We rent out warehouse equipment by the month, and hirers treat it roughly.
They now ask for a mobile robot that drives along a rack aisle, takes totes off the shelves, carries several and puts them back.

1. We need 200 a year. It is a middle-priced product: it must earn its keep in rent.
2. Totes are 520 long, 345 wide and 200 high, and weigh up to 30 kg full. They lie flat on the shelf, end-on to the aisle, with 80 mm free beside and behind each. Their ends are ribbed.
3. Shelves stand on both sides, 500 to 1,500 mm high. Aisles are 1,200 mm wide, and totes start 30 mm behind the shelf's edge.
4. It turns round in cross aisles of 1,850 mm and passes doors 2,500 mm high.
5. It stores three totes besides the one in hand. A fourth place must be easy to add later.
6. From shelf to storage place: 25 s at most. Loaded, it drives at 1.3 m/s or more.
7. It runs 8 hours on a charge and recharges within 2.5 hours at our docks. These give 48 V and 20 A through two sprung contacts, one above the other, 36 mm apart, plus on top. Their middle is 290 mm above the floor, and they stand 60 mm proud.
8. People pick in the same aisles. ISO 3691-4 applies.
9. Floors are dry, dusty concrete, with joint edges up to 3 mm.
10. One technician must reach the electrics on site with hand tools, and one person must be able to push a stopped unit aside.
11. Empty, it weighs at most 500 kg, for our vans' tail lifts.
12. The maker is a sheet-metal and machining shop. Simple tools are affordable; large steel moulds are not. Two fitters build each unit.

The designer's answer:

**Getting a tote out of a 1,200 aisle**

The aisle decides the layout. A base that carries a mast, stored totes and one in hand comes out far longer than 1,200, so the robot can't turn toward the shelf. Sideways-driving wheels would help only if the totes were also stored crosswise. I turn just the handler instead: storage trays ahead of the mast, and behind it an extractor that swings 92° either way. The base is 944 wide and 1,654 long over its safety edges, and its ends are arcs of its own turning circle.

Forks need a gap under the tote, and there is none. Suction cups need a smooth end, and it is ribbed. The free 80 beside each tote suits two arms, which pass alongside and swing a finger in behind it. They take up 64 of that 80; whether aim and arms keep within the 16 left is to be tested.

The tote's far end lies 600 + 30 + 520 = 1,150 from the aisle's middle. A single slide with that reach would be longer than the 735 that the extractor may have inside the turning circle. So each arm has two stages of 430, on miniature rails. A belt moves the middle section, and a second belt on that section doubles the travel for the tip. One cross shaft drives both arms, so they can't get out of step. A bar between the tips pushes totes out.

The hardest pull is over the 6 mm step that keeps a tote on its tray. Half of 30 kg on a 25° ramp at friction 0.3 takes 147 × tan 42° = 132 N, and the other half drags with 44 N. The 200 W servo gives 0.64 N m × 15 / 19.1 mm = 503 N at the middle sections. That is about 450 N after losses, and half of it, 225 N, at the tips.

To turn, 81 kg of extractor and tote, taken as a block of 570 x 735, has 5.8 kg m². Reaching 90°/s in half a second takes 18 N m, and the turn drive gives 55. A crossed roller bearing takes the tilt, and the cables pass through the 84 bore of the gear on it.

**A mast that a tote can pass through**

A single column would stand in the tote's way or twist under a load beside it. Two columns let the tote pass between them. The arms are about 472 over all, the carriage's side plates stand 496 apart, and with blocks and shims this puts the columns 576 apart.

The carriage weighs about 26 kg, the extractor 51 and the tote 30. With 81 kg hung 550 behind the rails, and the carriage at some 300, the moment is about 510 N m. Blocks 260 apart on two rails then see 980 N each, against a rating of 17.8 kN.

Chains want oil, which holds dust, and one central belt would block the tote. Each column therefore has its own steel-cord belt, 30 wide. Either belt, rated at 3,800 N, can hold the whole 1,050 N if the other breaks. The 750 W motor gives 2.4 N m × 25 / 40.7 mm = 1,470 N, about 1,350 after losses. Its brake holds 3.2 × 25 / 0.0407 = 1,960 N.

The trays lie at 410, 840 and 1,270. A third cross member at 1,698 ties the columns and already has the nuts for a fourth tray; the lift's 1,300 stroke reaches it.

**Six wheels on a concrete floor**

Two drive wheels in the middle turn the robot on the spot, and four castors carry most of the load. Six rigid wheels would leave the driven ones hanging over a hollow. Each drive wheel therefore sits on a sprung rocker with 10 mm of travel up and down. The spring's 1.17 kN, at 115 of the rocker's 250 lever, gives 540 N at the tyre, and the module's weight adds about 150. At friction 0.55 the two tyres pull 760 N under that load. Driving forward, the pull acts 100 below the rocker's pivot and takes some load off them, which leaves 620 N. Loaded, at 537 kg, braking at 1.2 m/s² takes 644 N. Going forward, braking presses the tyres down, so they have that; in reverse they fall just short. There the safety controller therefore holds it to 1.3 m/s, and the drives brake at 1.0 m/s², which takes 537 N and 0.85 m, against 0.94 m forward from 1.5 m/s. With a fourth tote stored on its tray it takes some 570 N, so this stop is to be tested at that load.

**People in the aisle**

A laser scanner looks out of a slot at each end, and radars watch the flanks that the scanners can't see. Safety edges go round both ends, backed by steel skirts and the castors' plates, and run under the carriage and extractor. In its lowest 300 the lift creeps at 60 mm/s, so that it stops within the 9 to 15 mm that these edges still give after they trip. That stretch takes 5 s on each trip to the bottom. Stop buttons sit on the front deck and both columns.

**Making, wiring and getting in**

At 200 a year the frame is laser-cut S235, welded, with the mast's two pads milled level afterwards. Carriage and extractor are mostly aluminium plate, milled where bearings, gears and neighbouring plates locate. The trays are 2 mm bent steel. The base's end and side covers are 3 mm ABS, vacuum formed, since moulding them would need the large tools that we can't have. Columns and chain guide are extruded, which takes two modest dies. The only injection mould is for a stop-button housing 169 long.

The 48 V, 48 Ah battery lies low at the front. A drag chain behind the right column feeds the carriage, six torsion cables pass through the slewing bearing, and a small chain in each arm feeds its finger.

The fitters build drive modules, columns, carriage and extractor as groups. The frame takes the modules from the sides, then columns, carriage, head with its belts, extractor, trays and covers. For service, a pin through the left column props the carriage at 700, above a lid over fuses and power board. Without its drive, the carriage is wound up by ratchet with 1,050 N × 40.7 mm = 43 N m.

**Against the brief**

- Volume and tooling: met, with simple tools and one small mould. Unit price: not costed. Build by two fitters: not shown; its hours are to be worked out.
- Tote of 30 kg: met by the sums above for lift, pull and turn.
- Shelves: met; tote undersides from 410 to 1,710.
- Reach: met. The pusher sets a tote's near end down up to 666 from the middle, against 630, and the fingers get behind 1,202, against 1,150.
- Aisle: met; 944 wide, and the turning extractor sweeps 942.
- Cross aisle and doors: met; 1,654 circle, 2,192 high over the beacons.
- Three places and a fourth later: met for room and lift. The trays' 2 mm tongues, at 72 MPa under half a tote, are to be tested.
- 25 s: met on paper. From the top shelf to the lowest tray, three arm strokes and a return take 8.8 s, turning 1.5, fingers 0.6 and lowering 7.1, in all 18 s.
- Speed: met; 860°/s on a 200 wheel is 1.5 m/s, and in reverse it keeps to 1.3.
- 8 hours: not shown: my estimate passes by 3%, with a new pack run flat. I expect a draw of about 280 W, which the 1,920 Wh of a 40 Ah pack would give for less than 7 hours. The pack therefore has 48 Ah, for some 4 kg more: 2,304 Wh last 8.2 hours. Its 120 cells of 6 Ah, 33 across and 71 long, stand in two layers of 330 x 198, which the case of 400 x 250 x 200 holds. The 8 hours hold only up to 288 W, so the draw and an aged pack's capacity are to be measured before packs are ordered.
- Recharge and dock: met for the dock; the bars' centres lie within 1 mm of the contacts'. Recharging isn't shown: 48 Ah at 20 A is 2.4 hours, but 2.7 while the electronics, some 90 W by their ratings, take 2 A of it. At the dock the computer therefore switches off all else, radio included, which makes it just 2.5, without the slow end of a charge. The 15 cells in series also want some 54 V to fill. Whether the docks give that, and more than 20 A, is to be asked.
- ISO 3691-4: to be assessed and tested. The base leaves 128 on either side in the aisle, not the 500 that it asks for people to get clear. Speed and warnings for such a hazard zone have to be worked out before release.
- 3 mm joints: missed from a standstill. Two 75 castors then need about 830 N, and driving forward the tyres give only 620. Stopped against a joint, it therefore backs off by itself and takes a run; backward the tyres give 970. Rolling over them is to be tested. Whether that run-up will do is to be asked of the buyer; if not, castors or springs must change. Sills of 10 are out of reach; larger castors would have raised the whole base.
- Electrics by one technician: met for fuses and power board while 24 V reaches the lift's brake. Without it a parked carriage stays over the lid, which then opens only in part. For a flat battery, a socket on the left of the front deck therefore takes a portable 24 V pack of 10 Ah, which comes with each robot. Through the power board it gives the 6 A that electronics and brakes draw, frees the brakes of lift and wheels by their key switch, and supplies the lift drive, which keeps a freed carriage from dropping. If the power board itself fails under a parked carriage, the need is missed: a way to the lift's brake past that board has to be worked out. The controllers and drives, under the centre deck, in the head and on carriage and extractor, are still to be tried by one person. A battery change is slower, since deck tray, front cover, hump and portal come off first.
- Pushing by hand: to be tested. A key switch frees the wheel brakes, but it needs 24 V, which on a flat battery comes from the pack at that socket. If the power board itself fails, these brakes stay locked and the need is missed: the way past that board has to reach them too.
- Mass: met by estimate, at 417 kg empty.
- Rough use and dust: not shown; knocks on covers and arms, and dust in the rails, are to be tested.

The model below doesn't have that way past the power board yet. I hold back its release until it does, and until speed and warnings for the hazard zone are worked out.

design.py (build123d, millimetres) builds the pieces and their assembly, and ends with product, the parts list, where each made piece names the folder of its shop programs. Part 1 of 6:

FILE: design.py
"""Tote handling mobile robot: differential base, twin-column lift, turning extractor with two telescopic arms."""

import functools
import math

from build123d import *

# x runs across, y along (the trays point to -y), z up; the origin lies on the floor under the drive axle.
# A flat plate is drawn in its own XY on the two product coordinates that lie in it, its thickness along z.

# ---- Outside of the base
HALF_WIDTH, END_R, CORNER_R = 450, 805, 150  # both ends lie on the turning circle
CORNER_X = HALF_WIDTH - CORNER_R
CORNER_Y = math.sqrt((END_R - CORNER_R) ** 2 - CORNER_X**2)
SKIN, DRAFT, EDGE_R = 3, 3, 12  # formed ABS covers
SEAM_Y, SEAM = 410, 2
SLOT_TOP, LEDGE, SHELL_BOTTOM = 208, 151, 98  # the scanners look out between the ledge and the end covers
SCANNER_NOTCH = (130, 14, 6)  # in the front cover, over the scanner: half its width, its height, its corners
FRONT_DECK, REAR_DECK = 320, 258
HUMP_TOP, HUMP_HALF, HUMP_FOOT, HUMP_R = 400, 208, 285, 16
SHOULDER_Y, SIDE_RETURN_X = (-290, -20), 356
BUMPER_Z, BUMPER_DEPTH = (100, 132), 22
LIGHT_Z, LIGHT_T, LIGHT_SWEEP = (213, 233), 5, 60
CONTACT_Z, CONTACT_BLOCK, CONTACT_BAR, CONTACT_PITCH = 291, (162, 82, 26), (124, 22, 8), 36
CONTACT_FACE_Y, CONTACT_R = -803, 4
CONTACT_SCREWS = [(x, z) for x in (-71, 71) for z in (-28, 28)]
BAR_SCREW_X, SLEEVE_D = 40, 10  # brass sleeves carry the current and the clamping force through the block
TERMINALS = [(x, y) for x in (BAR_SCREW_X, -BAR_SCREW_X) for y in (CONTACT_PITCH / 2, -CONTACT_PITCH / 2)]
STOP_AT, BUTTONS_AT = (378, -612), [(340, -628), (392, -655), (388, -545), (384, -500), (-388, -545)]  # the last takes the 24 V socket
SIDE_SENSOR_AT, MARKER_AT = (-470, 256), (510, 228)  # y, z
SIDE_SCREW_Y, SIDE_SCREW_Z = 394, (60, 158)

# ---- Chassis weldment
FLOOR_Z, FLOOR_T = 34, 6
FLOOR_TOP = FLOOR_Z + FLOOR_T
WEB_X, WEB_T, WEB_TOP, WEB_END = 222, 8, 170, 600
BULKHEAD_Y, LAP_Z, LAP_PLAY = 300, 105, 0.4
MOTOR_WINDOW, DOUBLER_PLATE_Y = (-46, 58, 47, 153), (-89, 101)  # the wheel's gearmotor swings in the window; a welded plate doubles the web round it
GUSSET_Y, GUSSET_TOE, STRUT_H = DOUBLER_PLATE_Y[1], 62, 20  # gussets under the rockers and a strut between the webs take the springs' load
SKIRT_R, SKIRT_T, SKIRT_HALF, SKIRT_Z, SKIRT_HOLE = 799, 3, 255, (28, 130), 14  # it rises inside the bumper shell, and backs the safety edge
WEB_NOSE = 761
WING_Z, WING_T, WING_X = 105, 8, 440
WING_TOP = WING_Z + WING_T
PLATE_STOCK = 15  # mast pads and feet are faced from it, the two pads in one set-up after welding
PAD_T, PAD_X, PAD_Y = 14, 420, (-346, -112)
PAD_TOP = WEB_TOP + PAD_T
CASTOR_AT, CASTOR_BOLTS, CASTOR_WHEEL, CASTOR_TRAIL = (335, 560), 60, 75, 26
CASTOR_SCREWS = [(CASTOR_AT[0] + i * CASTOR_BOLTS / 2, CASTOR_AT[1] + j * CASTOR_BOLTS / 2) for i in (-1, 1) for j in (-1, 1)]
COVER_POSTS, SHELL_POSTS = [(400, 445), (318, 432)], [(302, 475), (275, 640)]
WAY_Z = 100  # cable ways in webs and bulkheads
WEB_WAYS, BULKHEAD_WAYS, WAY = (-400, -245, -135, 190, 400), (-160, -60, 60, 160), (56, 84)
WELL_X, WELL_END, DECK_T = 287, 575, 2  # the carriage clears the well by 25, the finger gap of ISO 13854
LID_Z, LID_HALF, LID_END, LID_TAB = WEB_TOP + DECK_T, WEB_X - 2, -10, (130, 170)
LID_SCREWS = [(x, -25) for x in (-180, 180)]
LID_LEDGE, LID_LEDGE_Y = 16, (-292, -44)
HANDLE_Y, HANDLE_PITCH, HANDLE_H, HANDLE_BAR = -220, 96, 30, 8
HANDLE_FEET = [(s * HANDLE_PITCH / 2, 0) for s in (1, -1)]
DECK_SCREWS = [(WEB_X + WEB_T / 2, y) for y in (140, 250, 520)]
REAR_COVER_SCREWS = [(310, 440), (310, 555)]
BACK_SCREWS = [(x, 155) for x in (-190, -110, 110, 190)]
PORTAL_T, PORTAL_FOOT, PORTAL_TOP, PORTAL_Y = 3, 140, 375, (-600, -316)
PORTAL_SCREWS, COVER_REST_AT = [(y, 159) for y in (-580, -530, -480)], (120, -565)  # over the bumper shell and ahead of the side covers, which stay on for a battery change
STOP_REST_AT, STOP_BRACKET_Y, STOP_BRACKET_FOOT = (350, -590), -562, 215  # a bracket on the portal, over the scanner's plane, backs the cover at the stop button
STOP_BRACKET_SCREWS = [(-584, z) for z in (228, 272)]
TRAY_POSTS = [(x, y) for x in (-175, 175) for y in (-580, -450)] + [(-175, -340), (175, -340)]

# ---- Drive modules
WHEEL_D, WHEEL_W, WHEEL_X, RIM_D, TYRE_GRIP = 200, 50, 354, 170, 0.3
AXLE_Z = WHEEL_D / 2
ROCKER_X, ROCKER_T, ROCKER_POCKET, ROCKER_ARM = 305, 40, 25, 30
ROCKER_MID, GEARBOX_X = ROCKER_X + ROCKER_T / 2, ROCKER_X + ROCKER_POCKET
PIVOT_Y, PIVOT_D, ROCKER_SWING = 250, 20, 2.3  # 10 mm up and down at the wheel
BUSH_D, BUSH_L, BUSH_FLANGE = 23, 16.5, 1.5
CHEEK_T, CHEEK_GAP, CHEEK_TOP, CAP_T = 12, 43.5, 215, 10
CHEEK_MID = (CHEEK_GAP + CHEEK_T) / 2
CHEEK_Y, CHEEK_SCREW_Y, CAP_SCREW_Y = (110, 290), (135, 270), (120, 185)
SPRING_Y, SPRING_D, SPRING_WIRE, SPRING_COILS, SPRING_FREE = 135, 42, 6, 8, 118  # each tyre presses with 690 N: enough to drive, and too little to lift the castors when it brakes
SPRING_SEAT = AXLE_Z + ROCKER_ARM
WASHER_D, WASHER_T = 34, 4

# ---- Servo motors (flange, pilot, bolt circle, screw, shaft, shaft length, rotor, stack, length) and gearboxes
SERVO_80 = dict(flange=80, pilot=70, circle=90, screw=5, shaft=19, reach=35, rotor=42, stack=50, length=105, collar=44)
SERVO_60 = dict(flange=60, pilot=50, circle=70, screw=4, shaft=14, reach=30, rotor=30, stack=30, length=72, collar=35)
MOTOR_FLANGE_T, BRAKE_L, ENCODER_L = 8, 38, 27
GEARBOX_SIDE, GEARBOX_L, GEARBOX_PILOT, GEARBOX_CIRCLE = 90, 110, 80, 100
OUTPUT_D, OUTPUT_COLLAR, OUTPUT_END, HUB_L = 22, 10, 52, 44
CUBE, CUBE_NECK, CUBE_PILOT, CUBE_CIRCLE, CUBE_SHAFT, CUBE_SHAFT_L = 70, 45, 50, 70, 16, 45
WHEEL_RATIO, LIFT_RATIO, TURN_RATIO, REACH_RATIO = 20, 10, 20, 15

# ---- Mast
COLUMN_X, COLUMN_W, COLUMN_Y, COLUMN_D = 288, 64, -290, 175
COLUMN_OUT, COLUMN_BACK, COLUMN_MID = COLUMN_X + COLUMN_W, COLUMN_Y + COLUMN_D, COLUMN_X + COLUMN_W / 2
COLUMN_GROOVE = (-228, 3, 1.5)  # a line along both flanks: y, width, depth
COLUMN_WALL, COLUMN_PAD, COLUMN_PORT_Y = 5, 9, -215
COLUMN_WEB, BELT_VOID_Y = 3, (-185, -166)  # the belt has a void of its own, between two for cables
FOOT_T = 14
COLUMN_Z, COLUMN_TOP = PAD_TOP + FOOT_T, 1940
PORTS = [(COLUMN_MID + x, y) for x in (-22, 22) for y in (COLUMN_Y + 10, COLUMN_PORT_Y, COLUMN_BACK - 10)]
FOOT_BOLTS = [(282, -326), (332, -326), (382, -326), (382, -270), (382, -200), (382, -132)]
FOOT_DOWELS = [(307, -326), (382, -166)]
RISER_Y, RISER_D = -248, 44  # cable way up the front void
ENTRY_AT = (-148, 232)  # cable way into the rear void, under the side cover
RAIL_Y, RAIL_L, RAIL_Z = -150, 1720, 1070
RAIL_SEAT, RAIL_SHOULDER, RAIL_FLOAT = 1, (5, 2), 0.5  # milled seats; the right rail lies against its shoulder, the left is set from it by the carriage
RAIL_X, SHIM_T = COLUMN_X + RAIL_SEAT, 1  # shims are picked at assembly, 0.5 to 1.5, to suit the gap between the columns
RAIL_20 = dict(w=20, h=17.5, waist=14.6, pitch=60, screw=5, hole=6, head=9.5, sink=8.5, height=30, gap=4.6, width=44, length=77.5, steel=50.5, along=36, across=32, deep=8)
RAIL_15 = dict(w=15, h=10, waist=12.6, pitch=40, screw=3, hole=3.5, head=6, sink=4.5, height=16, gap=4, width=32, length=42, steel=26.7, along=20, across=25, deep=4)
DUCT_T, DUCT_X, DUCT_END_Y, DUCT_SPAN = 2, 388, -45, (262, 1615)
DUCT_WALL_X = 356  # an inboard wall parts the chain and its cables from the belt anchor
DUCT_SCREW_Z = (310, 730, 1150, 1570)
BAND_Z, BAND_SCREW_Y, BAND_SCREW_Z, FEED_Z, FEED_D = (1500, 1615), -70, (1525, 1590), 1558, 24  # the band hides the feed of the drag chain
CHAIN_X, CHAIN_Y, CHAIN_SIDE, CHAIN_LOOP_Z, CHAIN_ENDS, CHAIN_TAB = (DUCT_WALL_X + DUCT_X) // 2, (-101, 20), 24, 338, (1030, 410), (12, 30)
CHAIN_CORES = {"power": (4, 5, 7), "bus": (4, -4, 5), "safety": (-4, 5, 7), "camera": (-4, -4, 6)}  # x and y from the chain's middle, diameter
CABLE_CLAMP_Z, CABLE_CLAMP_H, CABLE_CLAMP_EAR = (1085, 1245, 1405), 16, 26  # they hold these cables over the chain
GUIDE_NUTS = [(CHAIN_X, CHAIN_ENDS[0] + z) for z in CHAIN_TAB] + [(CHAIN_X, z + CABLE_CLAMP_EAR) for z in CABLE_CLAMP_Z]
POD_Y, POD_Z, POD_W, POD_H, POD_L = -150, 1385, 58, 38, 170  # stop button housings
POD_SCREW, POD_WALL, POD_LEAD_Z, LEAD_D = 66, 3, POD_Z - 30, 14
SCREEN_Z, SCREEN_Y, SCREEN_TILT, BRACKET_T = 1150, -60, 12, 3  # on the far side of the left column
BRACKET_JOG, BRACKET_NECK = 65, (-177, -129)  # bracket and screen keep the finger gap of 25 from the belt anchor and its jaw
SCREEN_SCREWS = [(y, SCREEN_Z - 125) for y in (-157, -139)]

# ---- Trays and tote
LEVEL, LEVEL_PITCH = 410, 430
TRAY_T, TRAY_HALF, TRAY_Y, TRAY_LIP, FLARE_L, FLARE = 2, 190, (-772, -215), 26, 55, 18
TONGUE_HALF, TONGUE_Y, TONGUE_RELIEF = 150, -150, (4, 8)  # it carries level to its nose, a quarter of the tote's length from the extractor's strips
RIDGE_Y, RIDGE_H, RIDGE_SLOPE = -240, 6, 25  # the step up to the tongue keeps the tote in when the robot brakes
NOSE_L, NOSE_SLOPE, NOSE_R = 14, 15, 6  # the tongue's lead-in
PICK_LIFT = RIDGE_H + 1  # the bed stands so much over a tray while a tote crosses
MEMBER_T, MEMBER_H, MEMBER_D, MEMBER_Y = 3, 80, 40, -288
MEMBER_END_T = 6  # welded end plates take the tray's twist into the columns
MEMBER_HALF = COLUMN_X - SHIM_T - MEMBER_END_T
MEMBER_SCREWS = [(y, z) for y in (-268, -255) for z in (-17, -63)]
RIB_T, RIB_X, RIB_END_Y, RIB_SCREW_X, RIB_SCREW_Z = 4, 146, -700, 166, (-19, -61)
DECK_RIB_Y, DECK_RIB_H = RIDGE_Y - TONGUE_RELIEF[1], 20  # the deck tray has no cross member: a rib carries its tongue's root
MEMBER_TOPS = [LEVEL + k * LEVEL_PITCH - TRAY_T for k in (1, 2, 3)]
TOTE_L, TOTE_W, TOTE_H, TOTE_Y = 520, 345, 200, -496

# ---- Head and lift drive
HEAD_HALF, HEAD_Y, HEAD_Z, HEAD_CHAMFER, HOOD_T = 410, (-325, 0), (1938, 2152), 30, 2
HEAD_PLATE_T = 12
HOOD_SLOT = (-290, -35, 1983, 1987)  # low on each end
HEAD_FLOOR = COLUMN_TOP + HEAD_PLATE_T
BEACON_AT, ANTENNA_AT = (320, -255), (0, -215)
BELT_8M = dict(pitch=8, width=30, back=1.5, land=0.7, depth=3.3, root=5.4, tip=3)
BELT_5M = dict(pitch=5, width=15, back=1.27, land=0.57, depth=2.1, root=3.2, tip=1.8)
LIFT_Y, LIFT_SHAFT_Z, LIFT_IDLER_Z, LIFT_TEETH = -136, 2040, 112, 32
LIFT_STROKE, LIFT_RANGE = 1300, (-15, 1315)  # the working stroke from the deck tray's level, and the buffers beyond it
LIFT_R = LIFT_TEETH * BELT_8M["pitch"] / (2 * math.pi)
LIFT_BELT_BACK = LIFT_Y + LIFT_R + BELT_8M["back"]
LIFT_SHAFT_D, LIFT_SHAFT_HALF, LIFT_SQUARE = 25, 366, (17, 20)  # a ratchet on the square at its left end winds the carriage up by hand
CRANK_HOLE, RELEASE_AT = 40, (LIFT_Y - 80, LIFT_SHAFT_Z)  # in the hood's left end: a covered way to the square, and the button that frees the lift's brake
CRANK_COVER, CRANK_SCREWS = (80, 52), [(LIFT_Y + y, LIFT_SHAFT_Z) for y in (-31, 31)]
UPRIGHT_X, UPRIGHT_T, UPRIGHT_HALF, MOTOR_UPRIGHT_HALF = 268, 15, 72, 66
UNIT_D, UNIT_T, UNIT_PILOT, UNIT_CIRCLE = 115, 10, 70, 90  # UCFC205: its spigot in the bored upright sets the gears' centres
UPRIGHT_SCREW, UPRIGHT_DOWEL = 52, 24
LIFT_MODULE, LIFT_WHEEL_TEETH, LIFT_PINION_TEETH, LIFT_FACE = 2.5, 60, 24, 28
LIFT_MOTOR_Y = LIFT_Y - LIFT_MODULE * (LIFT_WHEEL_TEETH + LIFT_PINION_TEETH) / 2
LIFT_MOTOR_X, LIFT_GEAR_X = -160, -213
JACK_Y, YOKE, YOKE_MITRE = 33, (50, 100, 4, 76), 9  # belt tensioner: a slice of hollow section, short on top where the belt leaves
YOKE_FLOOR = LIFT_IDLER_Z - YOKE[1] / 2
BUFFER_X, BUFFER_Y, LOWER_BUFFER_Y, BUFFER_D, BUFFER_L = 250, -100, -160, 30, 30
LIMIT_Y, LIMIT_L, LIMIT_GAP = -198, 45, 3  # the switches sit in the right column, and the carriage arm passes before them
LIMIT_TRIPS, CREEP_ZONE = (-6, LIFT_STROKE + 6), 300  # the lifts at which they switch

# ---- Carriage and turn drive
ARM_T = 10
ARM_OUT = RAIL_X - RAIL_20["height"] - SHIM_T
ARM_X = ARM_OUT - ARM_T
ARM_Z, ARM_NECK_Z, ARM_Y = (217, 262), 285, (-208, -70)
ARM_SEAT, ARM_TOP = PAD_TOP + BUFFER_L - LIFT_RANGE[0], COLUMN_TOP - BUFFER_L - LIFT_RANGE[1]  # the edges that meet the buffers
LIMIT_Z = (ARM_SEAT + LIMIT_TRIPS[0], ARM_SEAT + CREEP_ZONE, ARM_TOP + LIMIT_TRIPS[1])
SENSE_W, SENSE_H = 15, 25  # safety edges under carriage and extractor: they give 15 after they trip, and a stop from the creep takes 3
ARM_EDGE_Y, BEAM_EDGE_HALF, GEARBOX_EDGE = (-105, 535), 215, (64, 15)  # under arms, beam and turn gearbox
PROP_D, PROP_L, PROP_LIFT = 12, 110, 700  # a pin through the left column props the carriage at this lift, for work under it
PROP_Z, PROP_STOWED, PROP_CLIPS = ARM_SEAT + PROP_LIFT - PROP_D / 2, (-170, -262, 11), (20, 90)  # it is kept in two clips on the service lid: x, y, height
BLOCK_Z = (280, 540)
BEAM_Y, BEAM_T, BEAM_Z, BEAM_SCREW_Z = -112, 20, (222, 322), (240, 304)
CLAMP_T, CLAMP_Z, CLAMP_L, CLAMP_HALF, CLAMP_OUT = 15, 388, 112, 23, 30
CLAMP_SCREW_Z, CLAMP_SET = (-40, 0, 40), 4  # the anchors slide half a belt pitch each way, and are tightened with the belts taut, so that both carry alike
TABLE_T, TABLE_Y, TABLE_SCREW_Y = 15, (170, 545), (190, 300, 415, 525)
TABLE_TOP = ARM_Z[1] + TABLE_T
TURN_Y, TURN_RANGE = 400, 92
RING_BORE, RING_D, RING_H, RING_SPLIT, RING_INNER, RING_OUTER, RING_SINK = 115, 240, 28, 178, 139, 217, 3
RING_Z, TABLE_BORE, RING_REGISTER = TABLE_TOP - RING_SINK, RING_SPLIT + 14, RING_D + 0.15
TURN_MODULE, TURN_WHEEL_TEETH, TURN_PINION_TEETH, TURN_FACE, TURN_GEAR_H = 2, 135, 27, 18, 24
PINION_Y = TURN_Y - TURN_MODULE * (TURN_WHEEL_TEETH + TURN_PINION_TEETH) / 2
MOUNT_T, MOUNT_HALF, MOUNT_Y, MOUNT_SCREW = 10, 64, (172, 276), (51, 38)  # the turn gearbox hangs from this plate, through a notch in the table
MOUNT_TOP = TABLE_TOP + MOUNT_T
BUNDLE_X, BUNDLE_Y = 80, (190, 290)  # P-clips under the table carry the cables to the bearing's bore
P_CLIP_D = 12  # diameter of the cable, pipe or hose that it holds
P_CLIP_W = 12  # width of the steel band
P_CLIP_T = 0.8  # thickness of the band
P_CLIP_LINER = 1.5  # thickness of the rubber under the band
P_CLIP_BEND = 1.5  # inner radius of the upper leg's bend
P_CLIP_HOLE = 5.3  # screw hole
P_CLIP_HX = 13.5  # from the bundle's axis to the screw
P_CLIP_END = 19.5  # from the bundle's axis to the legs' end
P_CLIP_RUN = 5.93  # straight rubber on the lower leg
P_CLIP_ARC = 289  # how far the rubber goes round the loop
P_CLIP_WIDE = 14.4  # width over the rubber
P_CLIP_RISE, P_CLIP_LEGS, P_CLIP_WASHER = P_CLIP_D / 2 + P_CLIP_LINER + P_CLIP_T, 2 * P_CLIP_T + 0.2, 1  # the height of its axis, its two legs, its washer
BUNDLE_CORES = {"power": (-1, 2.5, 0), "bus": (-1, -3.5, 0), "camera": (1, 3, 0), "safety": (1, -2.8, 2), "fingers": (1, -2.8, -2.8), "edges": (1, 1, 4.3), "pad": (1, 1, -4.3)}  # side, x and z from the clip's axis
POST_D, POST_L = 25, 44
TURN_STOP_R, TURN_STOP_ANGLE = 175, 104  # the post meets them at 95 degrees
TURN_STOPS = [(s * TURN_STOP_R * math.sin(math.radians(TURN_STOP_ANGLE)), TURN_Y + TURN_STOP_R * math.cos(math.radians(TURN_STOP_ANGLE))) for s in (1, -1)]

# ---- Extractor
PLATE_Z, PLATE_T = RING_Z + RING_H + TURN_GEAR_H, 10
PLATE_TOP = PLATE_Z + PLATE_T
EXTRACTOR_Y, EXTRACTOR_Z, TAIL_Y, TAIL_Z = (40, 760), (317, 610), 775, (380, 410)  # the tail's corners stay inside the circle of the safety edges
WALL_X, WALL_T, SHEET_T, STANDOFF_L = 241, 8, 1.5, 35  # the arms pass a tote that lies against either lip of its tray
WALL_OUT = WALL_X + WALL_T
EXTRACTOR_HALF = WALL_OUT + STANDOFF_L + SHEET_T
WALL_SCREW_Y = range(70, 750, 110)
WALL_PIN_Y = (125, 675)  # a dowel and a diamond pin set each wall on the plate's milled edge
RIM_FLANGE = 22  # the covers turn in along their lower rim, and carry safety edges there
ARM_COVER_SCREWS = [(y, z) for y in (75, 400, 690) for z in (425, 580)]
TAIL_SCREW_Z = (450, 570)
BED_HALF, BED_T, BED_Y, BED_SCREW_X, BED_SCREW_Y = 148, 2, (-48, 640), 165, (70, 330, 615)
BED_LIP, BED_LIP_Y = 20, -36  # the bed's sides run on under its nose, which bears the tote as it crosses
STRIP_X, STRIP_Y, STRIP_W, STRIP_T, STRIP_RAMP, STRIP_SCREW_Y = 110, (-44, 630), 40, 6, (20, 4), (20, 210, 400, 590)
STRIP_WEAR = 1  # down to the screws
REACH_STROKE, SLIDE_Z, SLIDE_Y, SLIDE_L, SLIDE_BLOCK_Y = 860, 480, 410, 680, (525, 720)
MIDDLE_X, MIDDLE_T, MIDDLE_Y, MIDDLE_Z = 217, 8, (62, 754), (450, 550)
MIDDLE_MID = MIDDLE_X + MIDDLE_T / 2
TIP_T, TIP_Y, TIP_Z = 4, (60, 750), (445, 600)
TIP_OUT = MIDDLE_X - RAIL_15["height"]
TIP_X = TIP_OUT - TIP_T
STOP_D, STOP_Z, OVERRUN = 8, SLIDE_Z + 12, 3  # these pins keep a tip on its rail if its belt breaks; they stand clear by what the walls' stops give
STOP_Y = (SLIDE_BLOCK_Y[0] - (REACH_STROKE + RAIL_15["length"] + STOP_D) / 2 - OVERRUN, SLIDE_BLOCK_Y[1] + (RAIL_15["length"] + STOP_D) / 2 + OVERRUN)
REACH_Y, REACH_IDLER_Y, REACH_Z, REACH_TEETH, REACH_SHAFT_D = 720, 95, PLATE_TOP + CUBE / 2, 24, 12
REACH_R = REACH_TEETH * BELT_5M["pitch"] / (2 * math.pi)
REACH_BELT_TOP = REACH_Z + REACH_R + BELT_5M["back"]
DOUBLER_Y, DOUBLER_Z, DOUBLER_TEETH, DOUBLER_HUB = (85, 735), 525, 16, 22
ECCENTRIC, HUB_FLATS = 1, 3  # turning the two hubs sets the doubling belt by 2 each way
GRIP_L, GRIP_W, GRIP_T, GRIP_SCREW = 70, 34, 6, (12, 22)  # belt clamps of the arms
REACH_CLAMP_Y, TIP_CLAMP_Y, WALL_CLAMP_Y = 647.5, 662.5, 137.5  # each on a belt tooth
STRIKER_AT, STRIKER_D, STRIKER_L = (REACH_CLAMP_Y, MIDDLE_Z[0]), 20, 14  # a sleeved pin on the middle section's tab meets its like on the wall at each end
WALL_STOPS = [(STRIKER_AT[0] + y, STRIKER_AT[1]) for y in (-REACH_STROKE / 2 - STRIKER_D, STRIKER_D)]
GRIP_SCREWS = [(i * GRIP_SCREW[0], j * GRIP_SCREW[1]) for i in (-1, 1) for j in (-1, 1)]
ARM_CHAIN_X, ARM_CHAIN_W, ARM_CHAIN_H, ARM_CHAIN_R = 226.5, 14, 10, 15  # takes the finger's flat cable from the wall to the tip
LEAD_WAY, CLIP_X = (480, 343, 10), 200  # that cable is clipped to the plate under the reach belt, and leaves by a hole in the wall: y, z, diameter
TIP_CLIP_Y = (330, 550)  # from the chain to the finger it is clipped under the tip's flange
ARM_CHAIN_ENDS, ARM_CHAIN_LOOP, ARM_CHAIN_TAB = (260, 700), 710, (9, 22)
ARM_CHAIN_Z = TIP_Z[1] - TIP_T - 2 * ARM_CHAIN_R - ARM_CHAIN_H
LEDGE_Z, LEDGE_Y, LEDGE_SCREWS = ARM_CHAIN_Z - DECK_T, (225, 720), [(y, ARM_CHAIN_Z + 11) for y in (412, 690)]
PUSHER_Y, PUSHER_Z, PUSHER_T, PUSHER_EAR = 594, (462, 552), 3, 36
PUSHER_HALF = TIP_X - SHIM_T  # its shims are picked to suit the gap between the tips
TOTE_TRAVEL = PUSHER_Y - TOTE_Y - TOTE_L // 2  # the stroke that a tote on its tray needs
PUSHER_SCREWS = [(PUSHER_Y + 24, z) for z in (502, 540)]
FINGER_X, FINGER_Z, FINGER_Y, FINGER_T, FINGER_L = 217, 572, 48, 10, 90
KNUCKLE_Y, KNUCKLE_HALF, KNUCKLE_OUT = (39, 86), 17, 236
KNUCKLE_SCREWS, ACTUATOR_SCREW = [(68, FINGER_Z + z) for z in (-10, 10)], 12

# ---- Electrics (place, size)
BATTERY_AT, BATTERY = (0, -462), (400, 250, 200)
STRAP_X, STRAP_W, STRAP_FOOT, STRAP_PAD, STRAP_GAP = 100, 40, 16, 6, 4  # the pad is squeezed by a third
STRAP_SCREWS = [(x, BATTERY_AT[1] + s * (BATTERY[1] / 2 + STRAP_FOOT)) for x in (-STRAP_X, STRAP_X) for s in (-1, 1)]
SCANNER_Y, SCANNER_Z, SCANNER, SCANNER_HOOD = 735, 112, (106, 104, 40), (84, 42)
SCANNER_SCREWS = [(x, y) for x in (-35, 35) for y in (-30, 30)]
STAND_SCREWS = [(x, y) for x in (-88, 88) for y in (-25, 25)]
PANEL_T, PANEL_HALF, PANEL_Z = 6, 205, FLOOR_TOP + 8
PANEL_TOP = PANEL_Z + PANEL_T
POWER_PANEL_Y, CONTROL_PANEL_Y = (-280, -75), (320, 560)
DRIVE, CONVERTER, CONTACTOR, FUSE, RESISTOR = (120, 90, 35), (100, 130, 40), (90, 66, 70), (70, 36, 35), (150, 36, 20)
COMPUTER, SAFETY, RADIO, CAMERA, SENSOR = (170, 130, 55), (150, 80, 45), (100, 60, 30), (50, 50, 50), (30, 20, 28)
CONVERTER_AT, CONTACTOR_AT, FUSE_AT = (130, -190), (-143, -228), (-145, -125)
COMPUTER_AT, SAFETY_AT, RADIO_AT = (-90, 460), (110, 410), (110, 515)
WHEEL_DRIVE_AT, RESISTOR_AT, LIFT_DRIVE_AT, REACH_DRIVE_AT = (110, 185), (0, 270), (0, -55), (0, 634)
CODE_CAMERA_AT, TOTE_SENSOR_AT, RANGE_SENSOR_AT, JUNCTION = (0, 72), (0, 270), (0, 618), (80, 50, 30)
RADAR, RADAR_AT, RADAR_Z, RADAR_AIM = (56, 30, 56), (398, 370), 179, 50  # each looks through its side cover, from straight ahead to 100 degrees out
RADAR_SCREW, RADAR_SHELF = (22, 150), (38, 418)  # of its stand: x from the middle and z; half its width and its end
RADAR_STAND_SCREWS = [(RADAR_AT[0] + s * RADAR_SCREW[0], RADAR_SCREW[1]) for s in (1, -1)]
CAMERA_Z, CAMERA_WINDOW = 104, (84, 60)  # from this height the floor camera sees 125 x 90
CAMERA_FEET = [(x, y) for x in (-28, 28) for y in (-56, 56)]
POWER_BOARD, POWER_BOARD_AT, FINGER_BOARD, FINGER_BOARD_AT = (130, 110), (-15, -180), (100, 70), (0, 180)
POWER_PLUGS = {"supply": (52, 0), "service": (-52, -30), "control": (-40, 44), "safety": (-14, 44), "carriage": (12, 44), "bus": (38, 44), "left lamps": (-34, -44), "right lamps": (0, -44), "beacons": (34, -44)}
FINGER_PLUGS = {"supply": (29, -28), "motors": (1.5, 27), "right": (41, 0), "left": (-41, 0), "sensor": (-24, 27)}
BOARD_T, BOARD_EDGE, BOARD_LIFT, EAR, EAR_T = 1.6, 5, 8, 8, 2

# ---- Fasteners: coarse pitch, clearance hole. Screws are set with medium thread lock, but for those that touch ABS.
PITCH = {3: 0.5, 4: 0.7, 5: 0.8, 6: 1, 8: 1.25, 10: 1.5, 12: 1.75}
CLEAR = {3: 3.4, 4: 4.5, 5: 5.5, 6: 6.6, 8: 9, 10: 11, 12: 13.5}
CORE = {3: 2.5, 4: 3.3, 5: 4.2, 6: 5, 8: 6.8, 10: 8.5, 12: 10.2}
CLINCH = {4: 5.4, 5: 6.4, 6: 8.7}  # holes for clinch nuts, which give thin sheet its threads
CAPTIVE_WASHER = (7, 0.5)  # of an M3 screw: diameter, thickness; it keeps the tip off the floor of a miniature block's thread
SLIP = 0.04  # a sliding fit comes off the shaft
BACKLASH = 0.15
GRIP = 0.02  # seats that hold a bought dowel or bearing are N7
PIN_HEAD, PIN_SHANK = 10, 6  # DIN 6321 diamond pin, the second of each pair of locating pins

UP, DOWN, RIGHT, LEFT, BACK, FRONT = (0, 0, 1), (0, 0, -1), (1, 0, 0), (-1, 0, 0), (0, 1, 0), (0, -1, 0)
SIDES = (1, -1)
UNDER = (Align.CENTER, Align.CENTER, Align.MAX)
CUT = Mode.SUBTRACT


# ================================================================ Features that many pieces share
def outline(corners):
    """A face through corners (x, y), or (x, y, radius) where one is rounded."""
    stops = []
    for before, here, after in zip(corners[-1:] + corners[:-1], corners, corners[1:] + corners[:1]):
        at = Vector(here[:2])
        if len(here) < 3 or not here[2]:
            stops.append([at])
            continue
        a, b = (Vector(before[:2]) - at).normalized(), (Vector(after[:2]) - at).normalized()
        half = math.acos(a.dot(b)) / 2
        leg = here[2] / math.tan(half)
        stops.append([at + a * leg, at + (a + b).normalized() * (here[2] / math.sin(half) - here[2]), at + b * leg])
    edges = []
    for here, after in zip(stops, stops[1:] + stops[:1]):
        if len(here) == 3:
            edges.append(Edge.make_three_point_arc(*here))
        if (after[0] - here[-1]).length > 1e-6:
            edges.append(Edge.make_line(here[-1], after[0]))
    face = Face(Wire(edges))
    return face if face.normal_at().Z > 0 else -face


def rect(x0, x1, y0, y1, r=0):
    return [(x0, y0, r), (x1, y0, r), (x1, y1, r), (x0, y1, r)]


def symmetric(half):
    """Corners on the +x side, followed by their mirror images."""
    return half + [(-c[0], *c[1:]) for c in half[::-1]]


def twins(points):
    return [(s * p[0], *p[1:]) for s in SIDES for p in points]


def circle(d, count, at=(0, 0), start=0):
    return [(at[0] + d / 2 * math.cos(a), at[1] + d / 2 * math.sin(a)) for a in (math.radians(start + 360 * k / count) for k in range(count))]


def level(points, z):
    return [(x, y, z) for x, y in points]


def prism(face, plane, start, end, mode=Mode.ADD):
    """Extrudes a face, or a list of corners, from start to end along the plane's normal."""
    face = outline(face) if isinstance(face, list) else face
    extrude(plane.offset(start) * face, amount=end - start, dir=plane.z_dir, mode=mode)


def block(x0, x1, y0, y1, z0, z1, r=0, mode=Mode.ADD):
    prism(rect(x0, x1, y0, y1, r), Plane.XY, z0, z1, mode)


def turned(profile, mode=Mode.ADD, plane=Plane.XY):
    """Revolves corners (radius, height) about the plane's z axis."""
    revolve(plane * (Plane.XZ * outline(profile)), Axis(plane.origin, plane.z_dir), mode=mode)


def boss(r, end, root):
    """A hub's outside, from its chamfered end to its root."""
    return [(r - 1, end), (r, end + math.copysign(1, root - end)), (r, root)]


def bore_side(d, start, end):
    """A bore's side, with a lead-in at each end."""
    lead = math.copysign(0.5, end - start)
    return [(d / 2 + 0.5, start), (d / 2, start + lead), (d / 2, end - lead), (d / 2 + 0.5, end)]


def fold(line, t, plane, start, end, r=None):
    """Bent sheet: one of its faces runs along line, the metal lies to the left, bends have the inner radius r."""
    r, points, near, far = r or t, [Vector(p) for p in line], [], []
    ways = [(b - a).normalized() for a, b in zip(points, points[1:])]
    for at, a, b in zip(points, ways[:1] + ways, ways + ways[-1:]):
        turn, across = a.cross(b).Z, at + Vector(-a.Y - b.Y, a.X + b.X) * (t / (1 + a.dot(b)))
        radii = (0, 0) if abs(turn) < 1e-9 else (r + t, r) if turn > 0 else (r, r + t)
        near.append((at.X, at.Y, radii[0]))
        far.append((across.X, across.Y, radii[1]))
    prism(near + far[::-1], plane, start, end)


def facing(way, points):
    """Places whose z axis points along way."""
    return [Plane(p, z_dir=way).location for p in points]


def holes(way, points, d, depth):
    """Holes that start at points, in a face that looks along way."""
    with Locations(*facing(way, points)):
        Cylinder(d / 2, depth, align=UNDER, mode=CUT)


def tapped(way, points, m, depth):
    """Blind threads: the tap drill goes three pitches deeper and ends in its point."""
    r, floor = CORE[m] / 2, depth + 3 * PITCH[m]
    hole = Solid.revolve(Plane.XZ * outline([(0, 0), (0, -floor - 0.6 * r), (r, -floor), (r, -depth), (m / 2, -depth), (m / 2, 0)]), 360, Axis.Z)
    add([place * hole for place in facing(way, points)], mode=CUT)


def countersunk(way, points, m, depth, sunk=0):
    """Seats for ISO 10642 heads, which lie sunk under the face."""
    r, head = CLEAR[m] / 2, 1.12 * m + sunk
    hole = Solid.revolve(Plane.XZ * outline([(0, 0), (0, -depth), (r, -depth), (r, r - head), (head, 0)]), 360, Axis.Z)
    add([place * hole for place in facing(way, points)], mode=CUT)


def pierce(points, d):
    """Round holes in the open sketch."""
    with Locations(*points):
        Circle(d / 2, mode=CUT)


def windows(points, length, width, r):
    with Locations(*points):
        RectangleRounded(length, width, r, mode=CUT)


KEYS = {12: (4, 4, 2.5), 16: (5, 5, 3), 22: (6, 6, 3.5), 25: (8, 7, 4)}  # DIN 6885 by shaft: width, height, depth in the shaft


def keyway(d, z0, z1):
    """The hub's keyway, toward +x."""
    w, h, deep = KEYS[d]
    block(0, d / 2 - deep + h + 0.3, -w / 2, w / 2, z0, z1, mode=CUT)


def key_seat(d, z, length, plane=Plane.XY):
    """The shaft's key seat, toward +x."""
    w, _, deep = KEYS[d]
    prism(rect(-w / 2, w / 2, z - length / 2, z + length / 2, w / 2), Plane(plane.origin, x_dir=plane.y_dir, z_dir=plane.x_dir), d / 2 - deep, d, CUT)


def gear_face(module, teeth):
    """Involute teeth of 20 degrees, a tooth on +x."""
    pitch_r, pressure = module * teeth / 2, math.radians(20)
    base, root, tip = pitch_r * math.cos(pressure), pitch_r - 1.25 * module, pitch_r + module
    involute = lambda a: math.tan(a) - a
    half = lambda r: (math.pi * module / 2 - BACKLASH) / (2 * pitch_r) + involute(pressure) - involute(math.acos(min(base / r, 1)))
    start = max(base, root + 0.3 * module)
    flank = [(r, half(r)) for r in (start, (start + tip) / 2, tip)]
    foot = (root, half(start) + 0.2 * module / root)
    edges = []
    for k in range(teeth):
        at = lambda r, a: Vector(r * math.cos(a + 2 * math.pi * k / teeth), r * math.sin(a + 2 * math.pi * k / teeth))
        rise, fall = [at(r, -a) for r, a in flank], [at(r, a) for r, a in flank[::-1]]
        edges += [Edge.make_line(at(foot[0], -foot[1]), rise[0]), Edge.make_three_point_arc(*rise), Edge.make_line(rise[2], fall[0]), Edge.make_three_point_arc(*fall),
                  Edge.make_line(fall[2], at(*foot)), Edge.make_line(at(*foot), at(foot[0], 2 * math.pi / teeth - foot[1]))]
    return Face(Wire(edges))


def mirrored(piece):
    with BuildPart() as other:
        add(piece.mirror(Plane.YZ))
    return other.part


SIDE_VIEW = Plane.YZ  # (y, z), extruded along +x
END_VIEW = Plane.XZ  # (x, z), extruded along -y


# ================================================================ Covers of the base
def end_plan(inset, back):
    """Plan of the end that points to -y, inset from the outside, closed at y = back."""
    x, r, big = HALF_WIDTH - inset, CORNER_R - inset, END_R - inset
    lean = math.atan2(CORNER_Y, CORNER_X)
    corner = [(CORNER_X + r * math.cos(a), -CORNER_Y - r * math.sin(a)) for a in (lean, lean / 2, 0)]
    other = [(-u, v) for u, v in corner]
    return Face(Wire([Edge.make_three_point_arc(other[0], (0, -big), corner[0]), Edge.make_three_point_arc(*corner), Edge.make_line(corner[2], (x, back)),
                      Edge.make_line((x, back), (-x, back)), Edge.make_line((-x, back), other[2]), Edge.make_three_point_arc(*other[::-1])]))


def lean_in(height):
    return height * math.tan(math.radians(DRAFT))


def hump_line(wall, half):
    """The deck and the hump seen from the front, right half, wall under the outside."""
    shift = wall * math.tan(math.atan2(HUMP_TOP - FRONT_DECK, HUMP_FOOT - HUMP_HALF) / 2)
    return [(half, FRONT_DECK - wall), (HUMP_FOOT - shift, FRONT_DECK - wall, HUMP_R + wall), (HUMP_HALF - shift, HUMP_TOP - wall, HUMP_R - wall)]


@functools.cache
def end_body(kind, wall=0, past=0):
    """The solid form of an end cover, pointing to -y: its outside, or with wall its inside; past runs it on beyond the trimmed edges."""
    bottom, top, edge = {"front": (SLOT_TOP, HUMP_TOP, EDGE_R), "rear": (SLOT_TOP, REAR_DECK, EDGE_R), "shell": (SHELL_BOTTOM, LEDGE, 18)}[kind]
    back = -SEAM_Y + past
    with BuildPart() as body:
        extrude(Pos(0, 0, bottom - past) * end_plan(wall - lean_in(past), back + 50), amount=top - wall - bottom + past + 10 * (kind == "front"), taper=DRAFT)
        if kind == "front":
            prism(symmetric([(HALF_WIDTH + 20, 0)] + hump_line(wall, HALF_WIDTH + 20)), END_VIEW, -back, END_R + 20, Mode.INTERSECT)
        else:
            block(-END_R, END_R, -END_R - 20, back, 0, top, mode=Mode.INTERSECT)
        roof = [f for f in body.faces() if f.normal_at().Z > 0.3]
        rim = [e for f in roof for e in f.edges() if sum(e in g.edges() for g in roof) == 1 and abs(e.center().Y - back) > 1]
        fillet(rim, edge - wall)
    return body.part


def side_wall(y, z, side):
    """A place on the drafted side of an end cover, z pointing out."""
    a = math.radians(DRAFT)
    return Plane((side * (HALF_WIDTH - lean_in(z - SLOT_TOP)), y, z), x_dir=BACK, z_dir=(side * math.cos(a), 0, math.sin(a))).location


def light_place(sx, sy):
    """The middle of a corner: z is its upright axis, x points at the middle of its arc."""
    lean = math.atan2(CORNER_Y, CORNER_X) / 2
    return Plane((sx * CORNER_X, sy * CORNER_Y, 0), x_dir=(sx * math.cos(lean), sy * math.sin(lean), 0), z_dir=UP).location


def wall_holes(places, d):
    with Locations(*places):
        Cylinder(d / 2, 4 * SKIN, mode=CUT)


def light_leads():
    z = sum(LIGHT_Z) / 2
    return [light_place(s, -1) * Pos(CORNER_R - lean_in(z - SLOT_TOP), 0, z) * Rot(0, 90 - DRAFT, 0) for s in SIDES]


RUN_ON = 20  # how far a forming tool runs past the trimmed edges
CONTACT_WINDOW = (CONTACT_BLOCK[0] / 2 + 1.5, CONTACT_BLOCK[1] / 2 + 1.5, 5)  # half its width and height, its corners
WELL_R, CHAIN_NOTCH = 12, (DUCT_X + 6, COLUMN_BACK - 6, CHAIN_Y[1] + 30)


def make_front_cover():
    outside, inside = end_body("front"), end_body("front", SKIN, RUN_ON)
    (w, h, corner), (notch, rise, round_) = CONTACT_WINDOW, SCANNER_NOTCH
    with BuildPart() as cover:
        add(outside)
        add(inside, mode=CUT)
        prism(rect(-w, w, CONTACT_Z - h, CONTACT_Z + h, corner), END_VIEW, END_R - 30, END_R + 5, CUT)
        prism(rect(-notch, notch, SLOT_TOP - rise, SLOT_TOP + rise, round_), END_VIEW, END_R - 30, END_R + 5, CUT)
        holes(UP, level([p for p in TRAY_POSTS if p[1] < -SEAM_Y], HUMP_TOP), 20, SKIN)
        holes(UP, level([(x, -y) for x, y in twins(COVER_POSTS)], FRONT_DECK), 7, SKIN)  # wide, so that the cover can grow with heat
        holes(UP, level([STOP_AT], FRONT_DECK), 22.3, SKIN)
        holes(UP, level(BUTTONS_AT, FRONT_DECK), 19.2, SKIN)
        wall_holes([side_wall(*SIDE_SENSOR_AT, s) for s in SIDES], 16.2)
        wall_holes(light_leads(), 6.6)
    return cover.part


def make_rear_cover():
    """Drawn pointing to -y, like the other ends."""
    outside, inside = end_body("rear"), end_body("rear", SKIN, RUN_ON)
    with BuildPart() as cover:
        add(outside)
        add(inside, mode=CUT)
        block(-WELL_X, WELL_X, -WELL_END, 0, SLOT_TOP, REAR_DECK + 1, WELL_R, CUT)
        holes(UP, level([(x, -y) for x, y in twins(REAR_COVER_SCREWS)], REAR_DECK), 7, SKIN)
        wall_holes([side_wall(-MARKER_AT[0], MARKER_AT[1], s) for s in SIDES], 12.2)
        wall_holes(light_leads(), 6.6)
    return cover.part


SHELL_WAYS = [(SCANNER[0] / 2 + 8, -SCANNER_Y - SCANNER[1] / 2 - 3), (WEB_X + WEB_T + 6, -WEB_END - 25)]  # half width, end


def shell_opening():
    """The way through a bumper shell for the webs and the scanner."""
    (scanner, nose), (web, shoulder) = SHELL_WAYS
    return symmetric([(scanner, nose, 8), (scanner, shoulder, 8), (web, shoulder, 8), (web, 30 - SEAM_Y, 8)])


def make_bumper_shell():
    outside, inside = end_body("shell"), end_body("shell", SKIN, RUN_ON)
    with BuildPart() as shell:
        add(outside)
        add(inside, mode=CUT)
        prism(shell_opening(), Plane.XY, SHELL_BOTTOM, LEDGE + 1, CUT)
        holes(UP, level([(x, -y) for x, y in twins(SHELL_POSTS)], LEDGE), 7, SKIN)
        holes(UP, level([(x, -y) for x, y in twins(COVER_POSTS)], LEDGE), 20, SKIN)
        holes(FRONT, [(0, -END_R - 1, sum(BUMPER_Z) / 2)], 6.6, 4 * SKIN)  # the safety edge's lead
    return shell.part


@functools.cache
def side_body(wall=0, past=0):
    """The solid form of the right side cover; its top opens by the draft toward the middle of the robot."""
    end, depth = SEAM_Y - SEAM + past, HALF_WIDTH - SIDE_RETURN_X + past
    shift = wall * math.tan(math.atan2(FRONT_DECK - REAR_DECK, SHOULDER_Y[1] - SHOULDER_Y[0]) / 2)
    drop = wall + lean_in(HALF_WIDTH - SIDE_RETURN_X - wall) / 2
    top = [(end, REAR_DECK - drop), (SHOULDER_Y[1] - shift, REAR_DECK - drop, 100 + wall), (SHOULDER_Y[0] - shift, FRONT_DECK - drop, 100 - wall), (-end, FRONT_DECK - drop)]
    with BuildPart() as body:
        extrude(SIDE_VIEW.offset(HALF_WIDTH - wall) * outline([(-end, 0), (end, 0)] + top), amount=(depth - wall) / math.cos(math.radians(DRAFT)), dir=(-1, 0, lean_in(1)))
        block(0, END_R, -END_R, END_R, FLOOR_TOP - past, END_R, mode=Mode.INTERSECT)
        fillet([e for e in body.faces().sort_by(Axis.X)[-1].edges() if e.center().Z > SLOT_TOP], EDGE_R - wall)
    return body.part


def side_cover(notch):
    outside, inside = side_body(), side_body(SKIN, RUN_ON)
    with BuildPart() as cover:
        add(outside)
        add(inside, mode=CUT)
        holes(RIGHT, [(HALF_WIDTH, s * SIDE_SCREW_Y, z) for s in SIDES for z in SIDE_SCREW_Z], 7, SKIN)
        if notch:  # for the chain guide and the drag chain
            block(SIDE_RETURN_X - 20, *CHAIN_NOTCH, SLOT_TOP, HUMP_TOP, mode=CUT)
    return cover.part


def make_right_side_cover():
    return side_cover(True)


def make_left_side_cover():
    return mirrored(side_cover(False))


BACK_Y = -BULKHEAD_Y + WEB_T / 2  # the front bulkhead's rear face


def make_hump_cover():
    line = [p[:2] for p in hump_line(0, SIDE_RETURN_X - SEAM)]
    with BuildPart() as cover:
        fold(symmetric(line), DECK_T, END_VIEW, -BACK_Y, SEAM_Y - SEAM, HUMP_R)
        holes(UP, level([p for p in TRAY_POSTS if p[1] > -SEAM_Y], HUMP_TOP), 20, DECK_T)
    return cover.part


def make_hump_back():
    with BuildPart() as panel:
        with BuildSketch():
            add(outline(symmetric([(WEB_X - 4, 140), (WEB_X - 4, 222), (SIDE_RETURN_X - SEAM, 222)] + hump_line(0, SIDE_RETURN_X - SEAM))))
            pierce(BACK_SCREWS, CLEAR[5])
            add([outline(rect(*sorted((s * (LID_TAB[0] - 1), s * (LID_TAB[1] + 1))), LID_Z, LID_Z + 2 * DECK_T)) for s in SIDES], mode=CUT)  # for the lid's tabs
        extrude(amount=DECK_T)
    return panel.part


def make_centre_deck():
    """The well in which the carriage parks, with a ledge on each side for the covers."""
    ledge, start = REAR_DECK - SKIN, DUCT_END_Y + 5
    with BuildPart() as deck:
        side = [(WELL_X + DECK_T, WEB_TOP), (WELL_X + DECK_T, ledge - DECK_T), (SIDE_RETURN_X - SEAM, ledge - DECK_T)]
        fold([(-x, z) for x, z in side[::-1]] + side, DECK_T, END_VIEW, -WELL_END + 4, -start)
        fold([(0, WEB_TOP), (WELL_END + DECK_T, WEB_TOP), (WELL_END + DECK_T, ledge - 1)], DECK_T, SIDE_VIEW, -WELL_X + 4, WELL_X - 4)
        holes(UP, level(LID_SCREWS, LID_Z), CLINCH[5], DECK_T)
        holes(UP, level(twins(DECK_SCREWS), WEB_TOP + DECK_T), CLEAR[5], DECK_T)
        holes(UP, level(twins(REAR_COVER_SCREWS), ledge), CLINCH[5], DECK_T)
    return deck.part


def make_service_lid():
    """Over fuses, contactor and power board. Its tabs lie in the hump's back, its sides on two ledges; it slides back under the parked carriage."""
    front, (inner, outer) = BACK_Y + DECK_T + 1, LID_TAB
    with BuildPart() as lid:
        with BuildSketch():
            add(outline(symmetric([(inner, front), (inner, front - 10, 3), (outer, front - 10, 3), (outer, front), (LID_HALF, front, 4), (LID_HALF, LID_END, 4)])))
            pierce(LID_SCREWS, CLEAR[5])
            pierce([(x, HANDLE_Y) for x, _ in HANDLE_FEET], CLEAR[4])
        extrude(amount=DECK_T)
    return lid.part


def make_lid_ledge():
    with BuildPart() as ledge:
        block(WEB_X - LID_LEDGE, WEB_X, *LID_LEDGE_Y, 0, WEB_T)
    return ledge.part


def make_safety_edge():
    shell = end_body("shell")
    with BuildPart() as edge:
        prism(end_plan(-BUMPER_DEPTH, -SEAM_Y - 15), Plane.XY, *BUMPER_Z)
        fillet([e for e in edge.edges() if abs(e.center().Y + SEAM_Y + 15) > 1 and e.bounding_box().size.Z < 1], 13)
        add(shell, mode=CUT)
    return edge.part

def make_light_strip():
    (z0, z1), at = LIGHT_Z, lambda z: CORNER_R - lean_in(z - SLOT_TOP)
    section = Plane.XZ.rotated((0, 0, -LIGHT_SWEEP / 2)) * outline([(at(z0), z0), (at(z0) + LIGHT_T, z0, 3), (at(z1) + LIGHT_T, z1, 3), (at(z1), z1)])
    with BuildPart() as strip:
        revolve(section, Axis.Z, LIGHT_SWEEP)
    return strip.part


def contact_pockets():
    """x0, x1, y0, y1, corner and floor of the recess and of the two beds in it."""
    t, (length, width, high) = CONTACT_BLOCK[2], CONTACT_BAR
    beds = [(-length / 2 - 0.3, length / 2 + 0.3, y - width / 2 - 0.3, y + width / 2 + 0.3, 5, t - 2 - high) for y in (CONTACT_PITCH / 2, -CONTACT_PITCH / 2)]
    return [(-length / 2 - 4, length / 2 + 4, -32, 32, 6, t - 3)] + beds


def make_contact_block():
    """The charging contacts lie in pockets, under a raised frame."""
    w, h, t = CONTACT_BLOCK
    with BuildPart() as holder:
        block(-w / 2, w / 2, -h / 2, h / 2, 0, t, CONTACT_R)
        for *sides, corner, floor in contact_pockets():
            block(*sides, floor, t, corner, CUT)
        holes(UP, level(TERMINALS, t), SLEEVE_D + 0.2, t)
        tapped(DOWN, level(CONTACT_SCREWS, 0), 5, 15)
    return holder.part


def make_contact_bar():
    length, width, t = CONTACT_BAR
    with BuildPart() as bar:
        with BuildSketch():
            RectangleRounded(length, width, 5)
            pierce([(-BAR_SCREW_X, 0), (BAR_SCREW_X, 0)], 6)
        extrude(amount=t)
    return bar.part


# ================================================================ Chassis
def ears(size, at=(0, 0)):
    """The screws of a boxed unit: its ears stand out along x."""
    return [(at[0] + s * (size[0] / 2 + EAR), at[1] + y) for s in SIDES for y in ((-size[1] / 2 + 12, size[1] / 2 - 12) if size[1] >= 80 else (0,))]


def board_screws(size, at=(0, 0)):
    return [(at[0] + i * (size[0] / 2 - BOARD_EDGE), at[1] + j * (size[1] / 2 - BOARD_EDGE)) for i in SIDES for j in SIDES]


def panel_screws(span):
    return twins([(PANEL_HALF - 10, span[0] + 10), (PANEL_HALF - 10, span[1] - 10)])


CHEEK_SCREWS = [(ROCKER_MID + s * CHEEK_MID, y) for s in SIDES for y in CHEEK_SCREW_Y]
JACK_SCREWS = [(COLUMN_MID, LIFT_Y + s * JACK_Y) for s in SIDES]
STAND_FEET = [(x, s * SCANNER_Y + y) for s in SIDES for x, y in STAND_SCREWS]
FLOOR_UNITS = twins(ears(DRIVE, WHEEL_DRIVE_AT)) + ears(RESISTOR, RESISTOR_AT)


def make_floor_plate():
    inner, web, wide, bay = SKIRT_R - SKIRT_T, WEB_X + WEB_T + 6, PAD_X + 6, BULKHEAD_Y + 12
    half = [(web, bay, 6), (wide, bay, 4), (wide, 110, 4), (WHEEL_X - 8, 110, 6), (WHEEL_X - 8, 100, 2), (ROCKER_X - 6, 100, 6),
            (ROCKER_X - 6, -80, 6), (WHEEL_X - 8, -80, 6), (WHEEL_X - 8, -110, 6), (wide, -110, 4), (wide, -bay, 4), (web, -bay, 6)]
    with BuildPart() as plate:
        with BuildSketch():
            add(outline(symmetric([(web, END_R)] + half + [(web, -END_R)])))
            Circle(inner, mode=Mode.INTERSECT)
            windows([(0, 0)], *CAMERA_WINDOW, 8)
            windows([BATTERY_AT], BATTERY[0] - 70, BATTERY[1] - 60, 30)  # the battery tray closes it
            pierce(twins(CHEEK_SCREWS + JACK_SCREWS), CLEAR[8])
            pierce(STRAP_SCREWS + STAND_FEET + CAMERA_FEET, 6)
            pierce(panel_screws(POWER_PANEL_Y) + panel_screws(CONTROL_PANEL_Y), 5)
            pierce(FLOOR_UNITS, 4)
        extrude(amount=FLOOR_T)
    return plate.part


def make_chassis_web():
    lap = (WEB_T + LAP_PLAY) / 2
    slot = [(BULKHEAD_Y + lap, WEB_TOP), (BULKHEAD_Y + lap, LAP_Z), (BULKHEAD_Y - lap, LAP_Z), (BULKHEAD_Y - lap, WEB_TOP)]
    with BuildPart() as web:
        with BuildSketch():
            add(outline(symmetric([(WEB_NOSE, FLOOR_TOP), (WEB_NOSE, WING_TOP + 8, 6), (WEB_END, WING_TOP + 8, 6), (WEB_END, WEB_TOP, 6)] + slot)))
            add(outline(rect(*MOTOR_WINDOW, 6)), mode=CUT)
            windows([(y, WAY_Z) for y in WEB_WAYS], *WAY, 12)
            windows(twins([(695, 72)]), 90, 40, 12)
            pierce(PORTAL_SCREWS, CLEAR[6])
        extrude(amount=WEB_T)
        tapped(BACK, [(y, WEB_TOP, WEB_T / 2) for _, y in DECK_SCREWS], 5, 10)
    return web.part


def make_web_doubler():
    (front, back), top = DOUBLER_PLATE_Y, WEB_TOP - 2
    with BuildPart() as plate:
        with BuildSketch():
            add(outline([(front + 14, FLOOR_TOP), (back, FLOOR_TOP), (back, top), (front, top, 6), (front, FLOOR_TOP + 14)]))
            add(outline(rect(*MOTOR_WINDOW, 6)), mode=CUT)
        extrude(amount=WEB_T)
    return plate.part


def make_spring_gusset():
    """Drawn for the right side; its toe runs under the rocker."""
    root, heel, tip = WEB_X + WEB_T, ROCKER_X - 12, ROCKER_X + ROCKER_T - 1
    with BuildPart() as gusset:
        prism([(root, FLOOR_TOP), (tip, FLOOR_TOP), (tip, GUSSET_TOE, 4), (heel, GUSSET_TOE, 8), (root + 18, WEB_TOP - 2, 6), (root, WEB_TOP - 2)], Plane.XY, 0, WEB_T)
    return gusset.part


def make_web_strut():
    with BuildPart() as strut:
        block(-WEB_X, WEB_X, WEB_TOP - STRUT_H, WEB_TOP, 0, WEB_T)
    return strut.part


def make_bulkhead():
    end, mid, lap = HALF_WIDTH - SKIN, WEB_X + WEB_T / 2, (WEB_T + LAP_PLAY) / 2
    with BuildPart() as plate:
        with BuildSketch():
            add(outline(symmetric([(mid - lap, FLOOR_TOP), (mid - lap, LAP_Z), (mid + lap, LAP_Z), (mid + lap, FLOOR_TOP), (end, FLOOR_TOP), (end, WEB_TOP)])))
            windows([(x, WAY_Z) for x in BULKHEAD_WAYS], 70, WAY[1], 12)
            windows(twins([(COLUMN_MID, 142)]), 70, 26, 10)
            windows(twins([(400, 78)]), 60, 44, 12)
            pierce(BACK_SCREWS + twins(RADAR_STAND_SCREWS), 5)
        extrude(amount=WEB_T)
    return plate.part


def make_castor_wing():
    """Drawn for the right rear corner; turned over for the others. Its rim backs the corner of the bumper shell."""
    with BuildPart() as wing:
        with BuildSketch():
            add(end_plan(HALF_WIDTH - WING_X, -BULKHEAD_Y - WEB_T / 2), rotation=180)
            add(outline(rect(WEB_X + WEB_T, END_R, 0, END_R)), mode=Mode.INTERSECT)
            pierce(CASTOR_SCREWS, CLEAR[8])
            pierce(COVER_POSTS, CLEAR[5])
            pierce(SHELL_POSTS, 5)
            windows([(COLUMN_MID + 15, 360)], 130, 60, 15)
            windows([(285, 684)], 74, 52, 15)
        extrude(amount=WING_T)
    return wing.part


def make_castor_guard():
    """Its ear carries the side cover's screws, on weld nuts."""
    near, far, top = SIDE_SCREW_Y - 14, SIDE_SCREW_Y + 14, WING_TOP - 3
    with BuildPart() as guard:
        with BuildSketch():
            add(outline([(near, FLOOR_TOP, 4), (CASTOR_AT[1], FLOOR_TOP, 4), (CASTOR_AT[1], top, 4), (far, top, 4), (far, WEB_TOP, 4), (near, WEB_TOP, 4)]))
            pierce([(SIDE_SCREW_Y, z) for z in SIDE_SCREW_Z], 7)
        extrude(amount=SKIRT_T)
    return guard.part


def make_skirt():
    half = math.degrees(math.asin(SKIRT_HALF / SKIRT_R))
    with BuildPart() as skirt:
        revolve(Plane.XZ.rotated((0, 0, -90 - half)) * outline(rect(SKIRT_R - SKIRT_T, SKIRT_R, *SKIRT_Z)), Axis.Z, 2 * half)
        holes(FRONT, [(0, -SKIRT_R - 1, sum(BUMPER_Z) / 2)], SKIRT_HOLE, 2 * SKIRT_T)  # for the safety edge's lead
    return skirt.part


def mast_ways():
    """Ways for the cables and the belt's inner run, through pad and foot."""
    pierce([(COLUMN_MID, RISER_Y)], RISER_D)
    windows([(COLUMN_MID, sum(BELT_VOID_Y) / 2)], 42, 24, 6)


def make_mast_pad():
    with BuildPart() as pad:
        with BuildSketch():
            add(outline(rect(WEB_X + 3, PAD_X + 6, *PAD_Y, 6)))
            mast_ways()
            pierce(PORTS, 16)  # room for the heads of the column screws
            pierce(FOOT_BOLTS, 10)
            pierce(FOOT_DOWELS[:1], 8 - GRIP)
            pierce(FOOT_DOWELS[1:], PIN_SHANK - GRIP)
            pierce([(BUFFER_X, LOWER_BUFFER_Y)], 8)
        extrude(amount=PAD_T)
    return pad.part


def make_mast_stay():
    with BuildPart() as stay:
        with BuildSketch():
            add(outline(rect(BACK_Y, PAD_Y[1] - 6, FLOOR_TOP, WEB_TOP)))
            windows([(-205, LAP_Z)], 110, 70, 20)
        extrude(amount=WEB_T)
    return stay.part


PORTAL_FRONT = CONTACT_FACE_Y + CONTACT_BLOCK[2]
